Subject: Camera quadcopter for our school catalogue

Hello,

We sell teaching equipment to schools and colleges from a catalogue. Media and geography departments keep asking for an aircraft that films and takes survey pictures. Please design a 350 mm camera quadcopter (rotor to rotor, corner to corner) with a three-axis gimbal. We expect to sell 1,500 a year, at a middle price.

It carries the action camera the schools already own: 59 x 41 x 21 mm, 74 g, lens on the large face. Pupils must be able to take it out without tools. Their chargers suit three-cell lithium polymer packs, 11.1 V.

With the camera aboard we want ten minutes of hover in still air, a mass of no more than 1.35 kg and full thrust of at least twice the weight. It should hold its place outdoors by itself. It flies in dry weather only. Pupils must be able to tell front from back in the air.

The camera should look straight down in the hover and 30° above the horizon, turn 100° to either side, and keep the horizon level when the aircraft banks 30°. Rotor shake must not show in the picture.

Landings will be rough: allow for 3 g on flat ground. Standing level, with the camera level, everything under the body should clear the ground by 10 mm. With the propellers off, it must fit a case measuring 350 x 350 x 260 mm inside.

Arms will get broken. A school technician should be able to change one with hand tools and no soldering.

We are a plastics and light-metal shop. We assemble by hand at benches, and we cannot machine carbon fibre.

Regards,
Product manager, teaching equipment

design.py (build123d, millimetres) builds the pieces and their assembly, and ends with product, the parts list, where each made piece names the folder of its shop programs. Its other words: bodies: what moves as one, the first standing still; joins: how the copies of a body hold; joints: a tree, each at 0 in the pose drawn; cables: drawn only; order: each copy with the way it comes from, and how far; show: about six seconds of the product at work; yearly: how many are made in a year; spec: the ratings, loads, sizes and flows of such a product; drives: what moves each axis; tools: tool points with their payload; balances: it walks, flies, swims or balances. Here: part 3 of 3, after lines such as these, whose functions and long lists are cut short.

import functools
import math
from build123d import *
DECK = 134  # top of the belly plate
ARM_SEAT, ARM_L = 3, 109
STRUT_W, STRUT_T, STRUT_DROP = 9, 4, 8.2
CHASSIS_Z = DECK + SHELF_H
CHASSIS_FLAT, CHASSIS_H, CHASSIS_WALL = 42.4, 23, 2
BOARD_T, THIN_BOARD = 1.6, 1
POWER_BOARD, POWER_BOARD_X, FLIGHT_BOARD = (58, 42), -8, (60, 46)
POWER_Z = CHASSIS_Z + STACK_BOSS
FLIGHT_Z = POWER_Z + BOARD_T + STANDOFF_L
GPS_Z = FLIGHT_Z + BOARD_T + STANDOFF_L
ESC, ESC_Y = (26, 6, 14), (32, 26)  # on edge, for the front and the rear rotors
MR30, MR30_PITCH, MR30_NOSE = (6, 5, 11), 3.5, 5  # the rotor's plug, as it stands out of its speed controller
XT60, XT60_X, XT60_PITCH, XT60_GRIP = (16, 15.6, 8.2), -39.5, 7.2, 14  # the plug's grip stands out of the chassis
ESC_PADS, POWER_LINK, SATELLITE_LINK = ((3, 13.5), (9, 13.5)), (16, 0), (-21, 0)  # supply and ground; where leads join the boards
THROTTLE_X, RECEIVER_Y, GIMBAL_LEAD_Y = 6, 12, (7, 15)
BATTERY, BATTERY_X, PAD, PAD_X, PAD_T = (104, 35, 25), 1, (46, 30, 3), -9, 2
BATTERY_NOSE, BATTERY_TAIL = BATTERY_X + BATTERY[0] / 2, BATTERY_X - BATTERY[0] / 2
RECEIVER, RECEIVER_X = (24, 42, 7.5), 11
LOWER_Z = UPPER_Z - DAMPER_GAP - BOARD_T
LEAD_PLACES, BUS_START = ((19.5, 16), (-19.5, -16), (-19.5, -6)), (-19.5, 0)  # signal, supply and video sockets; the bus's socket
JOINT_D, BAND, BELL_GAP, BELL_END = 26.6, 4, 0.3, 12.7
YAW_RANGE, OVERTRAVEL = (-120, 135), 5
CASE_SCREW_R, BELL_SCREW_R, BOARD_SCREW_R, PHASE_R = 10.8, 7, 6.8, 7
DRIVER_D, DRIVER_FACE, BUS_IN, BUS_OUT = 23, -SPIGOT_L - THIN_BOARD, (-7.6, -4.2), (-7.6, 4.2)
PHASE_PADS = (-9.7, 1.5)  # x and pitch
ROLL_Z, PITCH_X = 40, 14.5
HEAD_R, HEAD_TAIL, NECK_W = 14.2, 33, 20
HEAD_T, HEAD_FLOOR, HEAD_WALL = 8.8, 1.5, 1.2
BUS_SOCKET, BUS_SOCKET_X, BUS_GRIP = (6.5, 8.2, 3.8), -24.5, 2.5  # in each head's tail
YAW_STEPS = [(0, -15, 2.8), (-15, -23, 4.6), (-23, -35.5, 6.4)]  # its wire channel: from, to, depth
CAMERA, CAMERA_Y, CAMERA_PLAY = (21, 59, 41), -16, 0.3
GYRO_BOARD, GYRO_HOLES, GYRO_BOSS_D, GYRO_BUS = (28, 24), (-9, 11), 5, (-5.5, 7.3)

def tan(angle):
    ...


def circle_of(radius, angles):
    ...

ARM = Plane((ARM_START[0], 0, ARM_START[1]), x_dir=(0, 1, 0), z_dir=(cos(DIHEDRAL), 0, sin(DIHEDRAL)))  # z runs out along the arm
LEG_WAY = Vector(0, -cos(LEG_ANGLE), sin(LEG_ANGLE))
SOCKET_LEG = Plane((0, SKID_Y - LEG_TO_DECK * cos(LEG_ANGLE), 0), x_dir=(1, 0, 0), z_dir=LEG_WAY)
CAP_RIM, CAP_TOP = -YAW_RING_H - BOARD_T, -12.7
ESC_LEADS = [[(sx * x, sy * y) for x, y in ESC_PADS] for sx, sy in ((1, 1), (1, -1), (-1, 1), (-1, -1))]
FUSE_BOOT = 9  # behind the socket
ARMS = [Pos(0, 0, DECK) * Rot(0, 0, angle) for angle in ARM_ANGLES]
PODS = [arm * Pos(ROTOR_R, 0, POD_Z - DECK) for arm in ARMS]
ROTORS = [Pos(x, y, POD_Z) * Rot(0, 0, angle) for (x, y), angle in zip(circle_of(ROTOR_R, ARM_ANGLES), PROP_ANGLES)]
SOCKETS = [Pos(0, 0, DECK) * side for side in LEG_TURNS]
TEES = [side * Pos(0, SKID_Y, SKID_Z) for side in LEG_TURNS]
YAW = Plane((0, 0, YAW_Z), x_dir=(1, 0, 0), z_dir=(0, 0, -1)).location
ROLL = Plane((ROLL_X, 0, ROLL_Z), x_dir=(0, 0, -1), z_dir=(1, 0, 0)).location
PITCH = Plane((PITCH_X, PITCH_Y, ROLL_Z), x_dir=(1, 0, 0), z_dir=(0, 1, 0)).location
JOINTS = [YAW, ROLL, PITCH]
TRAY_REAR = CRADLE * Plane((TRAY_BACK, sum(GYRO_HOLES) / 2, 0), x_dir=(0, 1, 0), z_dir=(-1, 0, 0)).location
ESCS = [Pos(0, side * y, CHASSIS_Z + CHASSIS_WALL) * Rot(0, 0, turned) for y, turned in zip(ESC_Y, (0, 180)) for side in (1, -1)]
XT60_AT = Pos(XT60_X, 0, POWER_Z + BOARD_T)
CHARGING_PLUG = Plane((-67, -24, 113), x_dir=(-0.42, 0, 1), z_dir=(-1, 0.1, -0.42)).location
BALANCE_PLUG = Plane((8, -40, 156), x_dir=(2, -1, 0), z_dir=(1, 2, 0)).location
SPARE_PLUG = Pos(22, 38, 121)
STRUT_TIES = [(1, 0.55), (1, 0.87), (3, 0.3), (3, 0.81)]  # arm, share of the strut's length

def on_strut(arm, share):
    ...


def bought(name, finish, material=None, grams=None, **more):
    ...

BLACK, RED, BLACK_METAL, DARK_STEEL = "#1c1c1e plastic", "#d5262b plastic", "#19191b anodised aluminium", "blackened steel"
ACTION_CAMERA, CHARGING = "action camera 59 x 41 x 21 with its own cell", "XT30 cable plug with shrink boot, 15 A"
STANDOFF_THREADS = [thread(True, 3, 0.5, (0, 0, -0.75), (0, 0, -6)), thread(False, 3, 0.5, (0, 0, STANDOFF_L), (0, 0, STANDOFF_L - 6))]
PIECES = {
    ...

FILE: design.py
    "Lamp": bought("white LED 5 mm, 3 V 20 mA, in a right-angle board holder", "#f2f2ea plastic", "PA6", 0.5),
    "Lead socket": bought("keyed board socket 1.25 mm, 4 way, 1.5 A", BLACK, "PA6", 0.2),
    "Lead plug": bought("keyed cable plug 1.25 mm, 4 way, 1.5 A", BLACK, "PA6", 0.1),
    "Bus socket": bought("keyed cable socket 1.25 mm, 5 way, 1.5 A", "#e6e2d6 plastic", "PA6", 0.15),
    "Bus plug": bought("keyed cable plug 1.25 mm, 5 way, 1.5 A", "#e6e2d6 plastic", "PA6", 0.1),
    "Cap sleeve": bought("spacer sleeve 3.2 x 2.2 x 1.5, stainless steel", "stainless steel", "stainless steel", 0.05),
    "Charging plug boot": bought(CHARGING, BLACK, "PVC", 0.8),
    "Charging plug": bought(CHARGING, "#ecd55a plastic", "PA6", 1),
    "Spare plug": bought("cable plug housing 2.54 mm, 3 x 3 way", "#b8b8b8 plastic", "PA6", 0.6),
    "Balance socket": bought("keyed cable socket XH 2.5 mm, 4 way, 3 A, with a 3 A fuse in its boot", BLACK, "PA6", 0.9),
    "Balance plug": bought("keyed cable plug XH 2.5 mm, 4 way, 3 A", BLACK, "PA6", 0.3),
    "Canopy strap": bought("hook-and-loop strap 20 x 125", "#262628 fabric", "fabric", 1.7, flexible=True),
    "Battery strap": bought("hook strap 20 x 60 with a sewn eye", "#262628 fabric", "fabric", 0.8, flexible=True),
    "Battery flap": bought("loop strap 20 x 60 with a sewn eye", "#262628 fabric", "fabric", 0.8, flexible=True),
    "Receiver tie": bought("cable tie 2.5 x 150, nylon, 80 N", BLACK, "pa66", 0.4, flexible=True),
    "Aerial tie": bought("cable tie 2.5 x 100, nylon, 80 N", BLACK, "pa66", 0.3, flexible=True),
    "Safety tie": bought("cable tie 2.5 x 100, nylon, 80 N", BLACK, "pa66", 0.3, flexible=True),
    "Camera body": bought(ACTION_CAMERA, BLACK, "PC", 62, prop=True),
    "Camera face": bought(ACTION_CAMERA, "#dcdddf paint", "PC", 4, prop=True),
    "Camera display": bought(ACTION_CAMERA, "#6f8677 plastic", "glass", 1, prop=True),
    "Camera lens": bought(ACTION_CAMERA, "#101012 plastic", "glass", 7, prop=True),
    "Gimbal standoff": bought("male-female hexagon standoff M3 x 18 + 6, 5.5 across flats, aluminium", BLACK_METAL, "aluminium", 1.2, threads=STANDOFF_THREADS),
    "Stack standoff": bought("male-female hexagon standoff M3 x 18 + 6, 5.5 across flats, nylon", BLACK, "PA6", 0.6, threads=STANDOFF_THREADS),
    # Machine screws and nuts in metal are set with medium thread lock; the propeller nuts and knurled bolts are not.
    "Standoff nut": bought("ISO4032 M3", DARK_STEEL),
    "Belly screw": bought("ISO7045 M3x12", DARK_STEEL),
    "Pod screw": bought("TAPPING 2.2x16", DARK_STEEL),
    "Clamp screw": bought("TAPPING 2.2x9.5", "zinc steel"),
    "Leg screw": bought("TAPPING 2.2x13", "zinc steel"),
    "Root screw": bought("TAPPING 2.2x9.5", DARK_STEEL),
    "Board screw": bought("ISO7045 M2x4", DARK_STEEL),
    "Sensor screw": bought("ISO7045 M2x5", DARK_STEEL),
    "Case screw": bought("ISO4762 M2x12", DARK_STEEL),
    "Cradle screw": bought("ISO4762 M2x6", DARK_STEEL),
    "Bell screw": bought("ISO10642 M2x6", DARK_STEEL),
    **{f"{place} screw": bought("ISO7380 M3x6", DARK_STEEL) for place in ("Chassis", "Motor", "Stack", "Standoff")},
    **{f"{place} screw": bought("TAPPING 2.2x6.5", DARK_STEEL) for place in ("Canopy", "Cover", "Socket")},
    **{f"{place} insert": bought("INSERT M3x4", "brass") for place in ("Root", "Strut", "Stack")},
}


def copies(name, *numbers):
    return [f"{name}-{k}" for k in numbers]


def batch(name, index, size):
    """The copies of a piece that belong to one arm, leg or joint."""
    return copies(name, *range(index * size + 1, (index + 1) * size + 1))


def way(place, direction):
    return list((place * Pos(*direction)).position - place.position)


def point(place, *at):
    return tuple((place * Pos(*at)).position)


def put(names, direction, travel):
    return {"put": [names] if isinstance(names, str) else names, "from": list(direction), "travel": travel}


def lead(d, finish, *corners):
    """A cable along corners (x, y, z), rounded to its bending radius; a body's name holds for the corners after it."""
    body, marks = "frame", []
    for corner in corners:
        if isinstance(corner, str):
            body = corner
        else:
            marks.append((body, Vector(corner)))
    runs = [b - a for (_, a), (_, b) in zip(marks, marks[1:])]
    through = [[marks[0][0], list(marks[0][1]), list(runs[0].normalized())]]
    for k, ((body, at), before, after) in enumerate(zip(marks[1:], runs, runs[1:])):
        room = min(before.length * (0.48 if k else 0.95), after.length * (0.48 if k < len(runs) - 2 else 0.95))
        reach = min(max((4 if d > BUS else 3.1) * d * tan(before.get_angle(after) / 2), 2 * d), room)
        through += [[body, list(at + run.normalized() * reach * side), list(run.normalized())] for run, side in ((before, -1), (after, 1))]
    return {"d": d, "finish": finish, "through": through + [[marks[-1][0], list(marks[-1][1]), list(runs[-1].normalized())]]}


ABOVE, BELOW, AHEAD, BEHIND = (0, 0, 1), (0, 0, -1), (1, 0, 0), (-1, 0, 0)
CORNERS = ("front left", "front right", "rear left", "rear right")
PROPELLERS = ["Red propeller CCW-1", "Red propeller CW-1", "Black propeller CW-1", "Black propeller CCW-1"]
ROTOR_BELLS = ["Rotor motor bell CCW-1", *copies("Rotor motor bell CW", 1, 2), "Rotor motor bell CCW-2"]
PROPELLER_NUTS = ["Propeller nut-1", *copies("Left-hand propeller nut", 1, 2), "Propeller nut-2"]  # each tightens as its rotor runs
STRUTS = copies("Front strut", 1, 2) + copies("Rear strut", 1, 2)
POD_COPIES = copies("Front pod", 1, 2) + copies("Rear pod", 1, 2)
CAMERA_PARTS = ["Camera body-1", "Camera face-1", "Camera display-1", "Camera lens-1"]
AXES = ("yaw", "roll", "pitch")
FIXED_SIDE = ("frame", "yaw link", "roll link")


def stator_side(k):
    single = [f"{name}-{k + 1}" for name in ("Motor base", "Phase bush", "Gimbal stator", "Driver board")]
    return single + batch("Bearing outer ring", k, 2) + batch("Board screw", k, 2) + batch("Case screw", k, 3) + [f"{name}-{k}" for name in ("Arm cover", "Bus socket", "Bus plug")] + batch("Cover screw", k - 1, 2)


def rotor_side(k):
    single = [f"{name}-{k + 1}" for name in ("Motor bell", "Magnet ring", "Hollow shaft", "Cable bush", "Wave washer", "Circlip", "Encoder magnet")]
    return single + batch("Bearing inner ring", k, 2) + (batch("Bell screw", k, 3) if k < 2 else batch("Cradle screw", 0, 3))


def gimbal_motor_steps(k, *last):
    front, back, n = way(JOINTS[k], ABOVE), way(JOINTS[k], BELOW), k + 1
    return {"group": f"{AXES[k]} motor", "steps": [
        {"put": [f"Motor base-{n}"]}, put(f"Phase bush-{n}", back, 12),
        put([f"Bearing outer ring-{2 * n - 1}", f"Bearing inner ring-{2 * n - 1}"], back, 12),
        put([f"Bearing outer ring-{2 * n}", f"Bearing inner ring-{2 * n}"], front, 8),
        put(f"Gimbal stator-{n}", front, 10),
        {"group": f"{AXES[k]} rotor", "steps": [{"put": [f"Motor bell-{n}"]}, put(f"Magnet ring-{n}", back, 8), put(f"Hollow shaft-{n}", front, 22)]},
        put(f"@{AXES[k]} rotor", front, 20),
        put(f"Wave washer-{n}", back, 8), put(f"Circlip-{n}", back, 8), put(f"Encoder magnet-{n}", back, 8), put(f"Cable bush-{n}", front, 24), *last]}


def head_steps(k):
    front, back = way(JOINTS[k], ABOVE), way(JOINTS[k], BELOW)
    return [gimbal_motor_steps(k), put(f"@{AXES[k]} motor", front, 70), put(f"Driver board-{k + 1}", back, 10), put(batch("Board screw", k, 2), back, 10),
            put(batch("Case screw", k, 3), back, 20),
            {"group": f"{AXES[k]} bus", "steps": [{"put": [f"Bus socket-{k}"]}, put(f"Bus plug-{k}", way(JOINTS[k], BEHIND), 6)]}, put(f"@{AXES[k]} bus", back, 12),
            put(f"Arm cover-{k}", back, 14), put(batch("Cover screw", k - 1, 2), front, 10)]


def arm_steps(k):
    n, outward, along, under = k + 1, way(ARMS[k], AHEAD), way(ARMS[k], ARM.z_dir), way(ARMS[k], -ARM.y_dir)
    return [{"group": f"{CORNERS[k]} arm", "steps": [
        {"put": [f"Arm root-{n}"]}, put(f"Root insert-{n}", ABOVE, 8),
        {"group": f"{CORNERS[k]} tube", "steps": [{"put": [f"Arm tube-{n}"]}, put(f"Tube plug-{2 * n - 1}", -Vector(along), 24), put(f"Tube plug-{2 * n}", along, 24)]},
        put(f"@{CORNERS[k]} tube", along, 26), put(f"Root screw-{n}", under, 15),
        {"group": f"{CORNERS[k]} strut", "steps": [{"put": [STRUTS[k]]}, put(f"Strut insert-{n}", ABOVE, 8)]}, put(f"@{CORNERS[k]} strut", outward, 42),
        put(POD_COPIES[k], along, 20), put(f"Pod screw-{n}", under, 20),
        put([f"Rotor motor base-{n}", f"Rotor motor windings-{n}", ROTOR_BELLS[k]], ABOVE, 20), put(batch("Motor screw", k, 4), BELOW, 14)]},
        put(f"@{CORNERS[k]} arm", ABOVE, 30)]


def speed_controller_steps(k):
    """It is plugged to its motor's wires before it is stuck down."""
    name = f"{CORNERS[k]} speed controller"
    return [{"group": name, "steps": [{"put": [f"Speed controller-{k + 1}"]}, put(f"Rotor plug-{k + 1}", way(ESCS[k], AHEAD), 8)]}, put(f"@{name}", ABOVE, 35)]


def leg_steps(k):
    n, along = k + 1, way(TEES[k], AHEAD if k == 0 else BEHIND)
    return [{"group": f"leg {n}", "steps": [
        {"put": [f"T-joint-{n}"]}, put(f"Skid-{n}", along, 135), put(f"Front skid tip-{n}", along, 36), put(f"Rear skid tip-{n}", -Vector(along), 36),
        put(f"Leg-{n}", way(TEES[k], LEG_WAY), 15)]},
        put(f"@leg {n}", way(TEES[k], -LEG_WAY), 30), put(f"Leg screw-{n}", way(SOCKETS[k], SOCKET_LEG.y_dir), 16),
        put(f"Clamp screw-{n}", way(TEES[k], AHEAD), 12)]  # last, so that the leg can turn to meet its screw


ORDER = [
    {"put": ["Belly plate-1"]},
    put(copies("Leg socket", 1, 2), ABOVE, 20), put(batch("Socket screw", 0, 8), BELOW, 10),
    put(batch("Gimbal standoff", 0, 4), BELOW, 10), put(batch("Standoff screw", 0, 4), ABOVE, 25),
    put("Battery pad-1", ABOVE, 20), *leg_steps(0), *leg_steps(1),
    *[step for k in range(4) for step in arm_steps(k)],
    put("Centre frame-1", BELOW, 35), put(batch("Belly screw", 0, 4), BELOW, 15),
    {"group": "chassis", "steps": [{"put": ["Chassis-1"]}, put(batch("Stack insert", 0, 4), ABOVE, 8), put("Battery pad-2", BELOW, 10)]}, put("@chassis", ABOVE, 45),
    put(batch("Chassis screw", 0, 4), ABOVE, 30), *[step for k in range(4) for step in speed_controller_steps(k)],
    {"group": "power board", "steps": [{"put": ["Power board-1"]}, put("Battery socket-1", ABOVE, 10)]}, put("@power board", ABOVE, 35),
    put(batch("Stack standoff", 0, 4), ABOVE, 30), {"group": "flight board", "steps": [{"put": ["Flight board-1"]}, put(copies("Lamp", 1, 2), ABOVE, 10)]}, put("@flight board", ABOVE, 15), put(batch("Stack standoff", 1, 4), ABOVE, 10),
    put("Satellite module-1", ABOVE, 10), put(batch("Stack screw", 0, 4), ABOVE, 10),
    {"group": "canopy", "steps": [
        {"put": ["Canopy-1"]}, {"group": "visor", "steps": [{"put": ["Visor frame-1"]}, put("Visor pane-1", BEHIND, 16)]}, put("@visor", AHEAD, 10)]},
    put("@canopy", ABOVE, 85), put("Canopy screw-1", BEHIND, 10), {"put": ["Canopy strap-1"], "in_place": "threaded"},
    put("Receiver-1", BELOW, 20), {"put": ["Receiver tie-1", *batch("Aerial tie", 0, 4)], "in_place": "tied"},
    {"group": "upper plate", "steps": [{"put": ["Upper plate-1"]}, put(batch("Damper", 0, 6), BELOW, 10)]}, put("@upper plate", BELOW, 15),
    put(batch("Standoff nut", 0, 4), BELOW, 12), put("Foam disc-1", BELOW, 15),
    {"group": "gimbal", "steps": [
        {"put": ["Yaw arm-1"]}, put("Arm bush-1", ABOVE, 14),
        # The yaw driver's pigtail passes the shaft, and is laid in the arm's open channel, before the motor goes on
        gimbal_motor_steps(0, put("Yaw housing-1", ABOVE, 10), put("Driver board-1", ABOVE, 8), put(batch("Board screw", 0, 2), ABOVE, 8)),
        put("@yaw motor", ABOVE, 10), put(batch("Bell screw", 0, 3), BELOW, 10), put("Channel cover-1", ABOVE, 10),
        *head_steps(1),
        {"group": "roll arm", "steps": [{"put": ["Roll arm-1"]}, put("Channel cover-2", BEHIND, 5)]}, put("@roll arm", AHEAD, 40), put(batch("Bell screw", 1, 3), AHEAD, 10),
        *head_steps(2),
        {"group": "cradle", "steps": [{"put": ["Cradle-1"]}, put("Gyro board-1", BEHIND, 8), put("Sensor cover-1", BEHIND, 10), put(copies("Sensor screw", 1, 2), BEHIND, 10)]},
        put("@cradle", (0, 1, 0), 50), put(batch("Cradle screw", 0, 3), (0, 1, 0), 50),
        {"group": "controller", "steps": [{"put": ["Controller board-1"]}, put(batch("Lead socket", 0, 3), BELOW, 8)]}, put("@controller", ABOVE, 12),
        {"group": "cap", "steps": [{"put": ["Yaw cap-1"]}, put(batch("Cap sleeve", 0, 3), BELOW, 5)]}, put("@cap", ABOVE, 10), put(batch("Case screw", 0, 3), ABOVE, 20)]},
    put("@gimbal", BELOW, 20), {"put": copies("Safety tie", 1, 2), "in_place": "tied"},
    put(["Lead plug-1", "Spare plug-1"], AHEAD, 10), put("Lead plug-2", BEHIND, 10),
    put(CAMERA_PARTS, AHEAD, 25), put("Clamp bar-1", AHEAD, 15), put(copies("Knurled bolt", 1, 2), AHEAD, 25),
    put("Battery-1", BEHIND, 120), {"put": ["Battery flap-1"], "in_place": "threaded"}, {"put": ["Battery strap-1"], "in_place": "threaded"}, put("Battery plug-1", BEHIND, 30),
    put(["Charging plug boot-1", "Charging plug-1"], BEHIND, 10), put("Balance plug-1", (0, -1, 0), 35), put("Balance socket-1", way(BALANCE_PLUG, BELOW), 20),
    put(PROPELLERS, ABOVE, 20), put(PROPELLER_NUTS, ABOVE, 12),
]

JOINS = [
    ["Visor pane-1", "Visor frame-1", "weld"], ["Visor frame-1", "Canopy-1", "glue"], ["Canopy strap-1", "Visor pane-1", "glue"],
    # Hook and loop: the canopy's strap laps itself by 25, the pack's two halves lap by 23
    ["Canopy strap-1", "Belly plate-1", "tie"], ["Battery strap-1", "Belly plate-1", "tie"], ["Battery flap-1", "Chassis-1", "tie"],
    ["Battery strap-1", "Battery flap-1", "tie"], ["Battery flap-1", "Battery-1", "tie"],
    ["Receiver tie-1", "Centre frame-1", "tie"], ["Receiver tie-1", "Receiver-1", "tie"],
    # These stick by double-sided tape or their own adhesive
    ["Battery pad-1", "Belly plate-1", "glue"], ["Battery pad-2", "Chassis-1", "glue"], ["Receiver-1", "Centre frame-1", "glue"], ["Foam disc-1", "Upper plate-1", "glue"],
    ["Bus socket-1", "Yaw arm-1", "glue"], ["Bus socket-2", "Roll arm-1", "glue"],
    ["Channel cover-1", "Yaw arm-1", "glue"], ["Channel cover-2", "Roll arm-1", "glue"],
    *[[f"Speed controller-{n}", "Chassis-1", "glue"] for n in (1, 2, 3, 4)],
    # Plugs hold by their sprung contacts and pull out by hand
    *[[f"{name} plug-{n}", f"{name} socket-{n}", "press"] for name, n in (("Battery", 1), ("Balance", 1), ("Lead", 1), ("Lead", 2), ("Bus", 1), ("Bus", 2))],
    *[[f"Rotor plug-{n}", f"Speed controller-{n}", "press"] for n in (1, 2, 3, 4)],
    # The inserts are knurled and melted in
    *[[f"{place} insert-{n}", host, "press"] for n in (1, 2, 3, 4) for place, host in (("Root", f"Arm root-{n}"), ("Strut", STRUTS[n - 1]), ("Stack", "Chassis-1"))],
    # The dampers' lips are buttoned through the plates; each safety tie hangs slack through a damper and round both plates
    *[[f"Damper-{n}", plate, "snap"] for n in range(1, 7) for plate in ("Upper plate-1", "Controller board-1")],
    ["Safety tie-1", "Damper-1", "tie"], ["Safety tie-2", "Damper-6", "tie"],
    *[[f"Aerial tie-{n + 1}", STRUTS[arm], "tie"] for n, (arm, _) in enumerate(STRUT_TIES)],
    ["Battery socket-1", "Power board-1", "solder"], ["Arm bush-1", "Yaw arm-1", "press"],
    *[[f"Lamp-{n}", "Flight board-1", "solder"] for n in (1, 2)],
    *[join for n in (1, 2) for join in (
        [f"Leg-{n}", f"T-joint-{n}", "clamp"], [f"Skid-{n}", f"T-joint-{n}", "glue"],
        [f"Front skid tip-{n}", f"Skid-{n}", "press"], [f"Rear skid tip-{n}", f"Skid-{n}", "press"])],
    *[join for n in (1, 2, 3) for join in (
        [f"Gimbal stator-{n}", f"Motor base-{n}", "glue"], [f"Magnet ring-{n}", f"Motor bell-{n}", "glue"], [f"Hollow shaft-{n}", f"Motor bell-{n}", "press"],
        [f"Encoder magnet-{n}", f"Hollow shaft-{n}", "glue"], [f"Cable bush-{n}", f"Hollow shaft-{n}", "press"], [f"Phase bush-{n}", f"Motor base-{n}", "press"],
        [f"Lead socket-{n}", "Controller board-1", "solder"], [f"Cap sleeve-{n}", "Yaw cap-1", "press"])],
    *[[f"Bearing outer ring-{n}", f"Motor base-{(n + 1) // 2}", "press"] for n in range(1, 7)],
]

# Rails:   pack, 11.1 V under load, good for 105 A, through the XT60 plug to the power board; from there 11.1 V, 15 A to each speed controller, 60 A in all at
#          full throttle and 16 A in hover. As in any flight pack nothing in series can switch it off: the flight board reads its voltage, and lands at 10.2 V.
#          5 V, 1 A from the power board's fused converter to the flight board with its two 20 mA lamps, receiver and satellite module; 3.3 V, 0.2 A on the flight board.
#          Gimbal, 7 to 17 V from the pack's balance plug: a 3 A fuse at that plug, a 2.5 A fuse and a suppressor diode behind it on the controller board; 3.3 V on each of its boards.
#          Its three motors take 2.1 A at peak together and 0.6 A at rated torque. The controller reads a shunt, and after 2 s over 0.8 A eases the torque
#          to that current; under 3.2 V a cell it puts the drivers to sleep.
# The yellow plug that hangs at the tail charges the pack, pulled out
# Rotors:  speed controller -> MR30 plug -> three phase wires through the arm tube, beside its plugs; throttle lead from the flight board; sensorless, no brake.
#          The four speed controllers are soldered to the power board on the bench, by leads that arch over from above.
# Gimbal:  controller board -> bus (supply and ground AWG 28, two data lines and video AWG 34, in thin PTFE) -> yaw, roll and pitch driver boards -> gyro board.
#          Each length is a driver board's potted pigtail. Its contacts pass the hollow shaft before their housing goes on, and plug into a keyed socket:
#          on the controller (2.5 A), in the roll and the pitch head (1.4 and 0.7 A at peak) and on the gyro board.
#          Each driver board feeds its stator by three wires and reads its encoder magnet by two Hall sensors; no brakes.
#          In each motor a lug in an arc groove stops the turn after 265 degrees, 5 beyond each end of the yaw range, so that the bus cannot wind up.
# Signals: receiver and satellite module -> flight board; flight board -> pitch and mode leads -> controller board, which has a yaw input too.
#          These leads' ground meets the gimbal's through 1 kilohm, so that no rotor current returns by the balance plug.
# Video:   the fifth wire of the bus, through pads on each driver board, joins the free rear socket to two pads on the gyro board; the camera's own video lead is left off
# Stop:    a locking switch on the radio stops the rotors at once, and the sticks disarm them; the XT60 plug cuts them and the balance plug cuts the gimbal; there is no stop button on the aircraft.
SLEEVE, RED_WIRE, GREY_WIRE = "black rubber", "#c0281e plastic", "#b8b8b8 plastic"
POWER_TOP, FLIGHT_TOP, PLUG_Z = POWER_Z + BOARD_T, FLIGHT_Z + BOARD_T, LOWER_Z - 1.9
ESC_TOP = CHASSIS_Z + CHASSIS_WALL + ESC[2]
PHASE_PLACES = ((3.3, -1.9), (-3.6, -1.2), (4.4, -0.3))  # in the tube, from the plug's lowest pin up: on both sides of the bosses, under the fin
BUS, BUS_Z, BUS_EXIT = 1.4, -11, BELL_END + 2.1  # its diameter; where it turns behind a driver board and beyond a bell
BUS_PLUG_Z = -HEAD_FLOOR - BUS_SOCKET[2] / 2


def rotor_leads(k):
    sx, sy, esc_y = (1 if k < 2 else -1), (1 if k % 2 == 0 else -1), ESC_Y[k // 2]
    in_tube = lambda side, drop, s: point(ARMS[k] * ARM.location, side * sx * sy, drop, s)
    on_plug = lambda pin, out: point(ESCS[k], ESC[0] / 2 + MR30[0] + out, 0, ESC[2] / 2 + (pin - 1) * MR30_PITCH)
    arch = ESC_TOP + 7
    return [
        *[lead(1.8, SLEEVE, on_plug(pin, 0), on_plug(pin, 3), in_tube(side, drop, -1), in_tube(side, drop, ARM_SEAT + ARM_L), point(PODS[k], -9, 0.7 * side * sx * sy, 2.9))
          for pin, (side, drop) in enumerate(PHASE_PLACES)],
        *[lead(1.8, finish, (x, y, POWER_TOP), (x, y, arch), (x, sy * esc_y, arch), (x, sy * esc_y, ESC_TOP)) for (x, y), finish in zip(ESC_LEADS[k], (RED_WIRE, SLEEVE))],
        lead(1.2, GREY_WIRE, *[(sx * THROTTLE_X, sy * y, z) for y, z in ((FLIGHT_BOARD[1] / 2, FLIGHT_TOP + 1.5), (33, FLIGHT_TOP + 1.5), (esc_y + 1, ESC_TOP))])]


def on_driver(joint, pad, above=0.6):
    return point(joint, pad[0], -pad[1], DRIVER_FACE - above)


def into_shaft(joint):
    return on_driver(joint, BUS_OUT), point(joint, -5.5, -3, BUS_Z), point(joint, 0.1, 0.1, BUS_Z)


def to_plug(joint):
    return point(joint, BUS_SOCKET_X - BUS_GRIP, 0, BUS_PLUG_Z)


def from_socket(joint):
    back = BUS_SOCKET_X + BUS_SOCKET[0]
    return point(joint, back, 0, BUS_PLUG_Z), point(joint, back + 3, 0, BUS_PLUG_Z), point(joint, -12, 1.5, BUS_Z + 0.5), on_driver(joint, BUS_IN)


def stator_leads(body, joint):
    """Three enamelled wires through the phase bush, each to its pad."""
    return [lead(0.4, "copper", body, point(joint, x - PHASE_R, y, BAND - 0.9), point(joint, x - PHASE_R, y, DRIVER_FACE - 2), on_driver(joint, (PHASE_PADS[0], k * PHASE_PADS[1]), 0.2))
            for k, (x, y) in enumerate(circle_of(0.28, (60, 180, 300)), -1)]


def aerial(arm, start, *end):
    under = [point(on_strut(arm, share), 0, -STRUT_T / 2 - 0.5, 0) for share in (0.27, 0.42, 0.55, 0.68, 0.81, 0.875)]
    return lead(0.8, GREY_WIRE, *start, *under, *end)


CABLES = [
    *[cable for k in range(4) for cable in rotor_leads(k)],
    *[lead(3.5, finish, point(XT60_AT, -XT60_GRIP, y, XT60[2] / 2), (-66, y, POWER_TOP + XT60[2] / 2), (-66, side, DECK + 15), (BATTERY_TAIL, side, DECK + 15))  # beside the strap
      for y, side, finish in ((XT60_PITCH / 2, 13.5, RED_WIRE), (-XT60_PITCH / 2, -13.5, SLEEVE))],
    *[lead(2.4, finish, (x, y, DECK + PAD_T), point(CHARGING_PLUG, up, 0, -21), point(CHARGING_PLUG, up, 0, 0)) for x, y, up, finish in ((-48, -15, 1.3, RED_WIRE), (-46, -12.5, -1.3, SLEEVE))],
    lead(1.6, RED_WIRE, *[(POWER_LINK[0] + ahead, POWER_LINK[1], z) for ahead, z in (  # 70 long: it is plugged in while the flight board is still held beside the stack
        (0, POWER_TOP + 3), (0, POWER_TOP + 11), (21, POWER_TOP + 11), (21, FLIGHT_TOP + 9), (0, FLIGHT_TOP + 9), (0, FLIGHT_TOP))]),
    lead(2, SLEEVE, (*SATELLITE_LINK, FLIGHT_TOP + 3), (*SATELLITE_LINK, FLIGHT_TOP + 10), (-17, 0, GPS_Z)),
    lead(2, SLEEVE, (RECEIVER_X - RECEIVER[0] / 2, RECEIVER_Y, 119), (-30, RECEIVER_Y, 119), (-49, 21, 127), (-50, 21, 176), (-47, RECEIVER_Y, FLIGHT_TOP + 1.5), (-FLIGHT_BOARD[0] / 2, RECEIVER_Y, FLIGHT_TOP + 1.5)),  # clear of the pack's way out
    lead(4, SLEEVE, (25, 14.5, PLUG_Z), (34, 14.5, PLUG_Z), (57, 13.5, 133), (58, 8, 146), (57.5, 8, 174), (52, GIMBAL_LEAD_Y[0], FLIGHT_TOP + 2.1), (FLIGHT_BOARD[0] / 2, GIMBAL_LEAD_Y[0], FLIGHT_TOP + 2.1)),
    lead(4, SLEEVE, (25, 18, PLUG_Z), (35, 19, PLUG_Z), (45, 27, 120), (52, 21, 142), (48, 21, 166), (47, GIMBAL_LEAD_Y[1], FLIGHT_TOP + 2.1), (FLIGHT_BOARD[0] / 2, GIMBAL_LEAD_Y[1], FLIGHT_TOP + 2.1)),
    lead(1.6, GREY_WIRE, (25, 19, PLUG_Z), (31, 21.5, PLUG_Z), (39, 37, 112), point(SPARE_PLUG, 16, 0, 4), point(SPARE_PLUG, 7, 0, 4)),  # the yaw lead, unused with this radio
    lead(5, SLEEVE, (-25, -16, PLUG_Z), (-39, -19, PLUG_Z), (-36, -44, 120), (-37, -63, 148), point(BALANCE_PLUG, 0, 0, -23), point(BALANCE_PLUG, 0, 0, -FUSE_BOOT)),
    lead(2.4, RED_WIRE, point(BALANCE_PLUG, 0, 0, 11), point(BALANCE_PLUG, 0, 0, 17), (15.6, -BATTERY[1] / 2, 156)),
    aerial(1, [(18, -RECEIVER[1] / 2, 120), (22, -27, 121), (36, -38, 130)], (104, -106, 168), (122, -116, 163), (126, -114, 152)),
    aerial(3, [(2, -RECEIVER[1] / 2, 120), (-3, -24, 120), (-22, -22, 122), (-36, -38, 130)], (-103, -105, 169), (-122, -122, 171)),
    lead(BUS, GREY_WIRE, (BUS_START[0] + 2.3, BUS_START[1], LOWER_Z + BOARD_T + 1), point(YAW, -11.5, 0, CAP_RIM - 1), on_driver(YAW, BUS_IN)),
    lead(BUS, GREY_WIRE, *into_shaft(YAW), "yaw link", point(YAW, 0.15, 0, BUS_EXIT), *[point(YAW, x, 0, BELL_END + down) for x, down in ((-14.5, 1.9), (-24, 3.8), (YAW_STEPS[-1][1] - 0.3, 5.1))],
         point(ROLL, -30, 0, -4.3), to_plug(ROLL)),
    lead(BUS, GREY_WIRE, "yaw link", *from_socket(ROLL)),
    lead(BUS, GREY_WIRE, "yaw link", *into_shaft(ROLL), "roll link", point(ROLL, 0, 0.15, BUS_EXIT), point(PITCH, 0.9 - HEAD_TAIL, 0, BUS_PLUG_Z), to_plug(PITCH)),
    lead(BUS, GREY_WIRE, "roll link", *from_socket(PITCH)),
    lead(BUS, GREY_WIRE, "roll link", *into_shaft(PITCH), "pitch link", point(PITCH, 0.15, 0, BUS_EXIT), point(PITCH, -15.9, 0, BUS_EXIT - 1),
         *[point(TRAY_REAR, x, y, 3.8) for x, y in ((-15.4, 0), (-12.5, GYRO_BUS[1]), (GYRO_BUS[0] - 2.6, GYRO_BUS[1]))]),
    *[wire for body, joint in zip(FIXED_SIDE, JOINTS) for wire in stator_leads(body, joint)],
]

SPIN = lambda turns: {f"{corner} rotor": 360 * turns * hand for corner, hand in zip(CORNERS, (1, -1, -1, 1))}

product = {
    "name": "Camera quadcopter with three-axis gimbal",
    "yearly": 1500,
    "pieces": PIECES,
    "bodies": {
        "frame": ["Belly plate-1"],
        "yaw link": ["Yaw arm-1", "Arm bush-1", "Channel cover-1", *rotor_side(0), *stator_side(1)],
        "roll link": ["Roll arm-1", "Channel cover-2", *rotor_side(1), *stator_side(2)],
        "pitch link": ["Cradle-1", "Gyro board-1", "Sensor cover-1", "Clamp bar-1", *copies("Sensor screw", 1, 2), *copies("Knurled bolt", 1, 2), *CAMERA_PARTS, *rotor_side(2)],
        **{f"{corner} propeller": [ROTOR_BELLS[k], PROPELLERS[k], PROPELLER_NUTS[k]] for k, corner in enumerate(CORNERS)},
    },
    "joins": JOINS,
    "joints": [
        {"name": "yaw", "type": "hinge", "on": "frame", "moves": "yaw link", "at": point(YAW, 0, 0, BAND), "axis": [0, 0, 1], "range": list(YAW_RANGE)},
        {"name": "roll", "type": "hinge", "on": "yaw link", "moves": "roll link", "at": point(ROLL, 0, 0, BAND), "axis": [1, 0, 0], "range": [-45, 45]},
        {"name": "pitch", "type": "hinge", "on": "roll link", "moves": "pitch link", "at": point(PITCH, 0, 0, BAND), "axis": [0, -1, 0], "range": [-90, 45]},
        *[{"name": f"{corner} rotor", "type": "hinge", "on": "frame", "moves": f"{corner} propeller", "at": point(place, 0, 0, 10), "axis": [0, 0, 1]} for corner, place in zip(CORNERS, ROTORS)],
    ],
    "drives": [  # all direct; the gimbal's speed is its yaw follow rate, and its corrections are faster
        *[{"joint": axis, "by": [f"Gimbal stator-{k + 1}", f"Magnet ring-{k + 1}"], "rated": 0.025, "peak": 0.045, "speed": 75, "brake": False} for k, axis in enumerate(AXES)],
        *[{"joint": f"{corner} rotor", "by": [f"Rotor motor windings-{k + 1}", ROTOR_BELLS[k]], "rated": 0.09, "peak": 0.125, "speed": 57000, "brake": False} for k, corner in enumerate(CORNERS)],
    ],
    "tools": [{"on": "Cradle-1", "at": [PITCH_X, CAMERA_Y + CAMERA[1] / 2, ROLL_Z], "payload_kg": 0.074}],
    "balances": True,
    "cables": CABLES,
    "order": ORDER,
    "show": [
        {"move": {**SPIN(3), "yaw": 70, "pitch": -25}, "seconds": 1.4, "steady": True},
        {"move": {**SPIN(7), "yaw": -70, "pitch": 15}, "seconds": 1.8, "steady": True},
        {"move": {**SPIN(10), "yaw": 0, "pitch": -85, "roll": 25}, "seconds": 1.4, "steady": True},
        {"move": {**SPIN(12), "pitch": -20, "roll": -25}, "seconds": 1, "steady": True},
        {"move": {**SPIN(14), "pitch": 0, "roll": 0}, "seconds": 1, "steady": True},
    ],
    "spec": {
        "grams": 1130,
        "volts": 11.1, "watts": 400, "run_hours": 0.17,
        "loads": [*[{"on": pod, "newtons": 7, "way": ABOVE} for pod in POD_COPIES[::3]],  # a rotor's full thrust
                  {"on": "T-joint-1", "newtons": 17, "way": ABOVE}],  # one leg's share of a landing at 3 g
    },
}
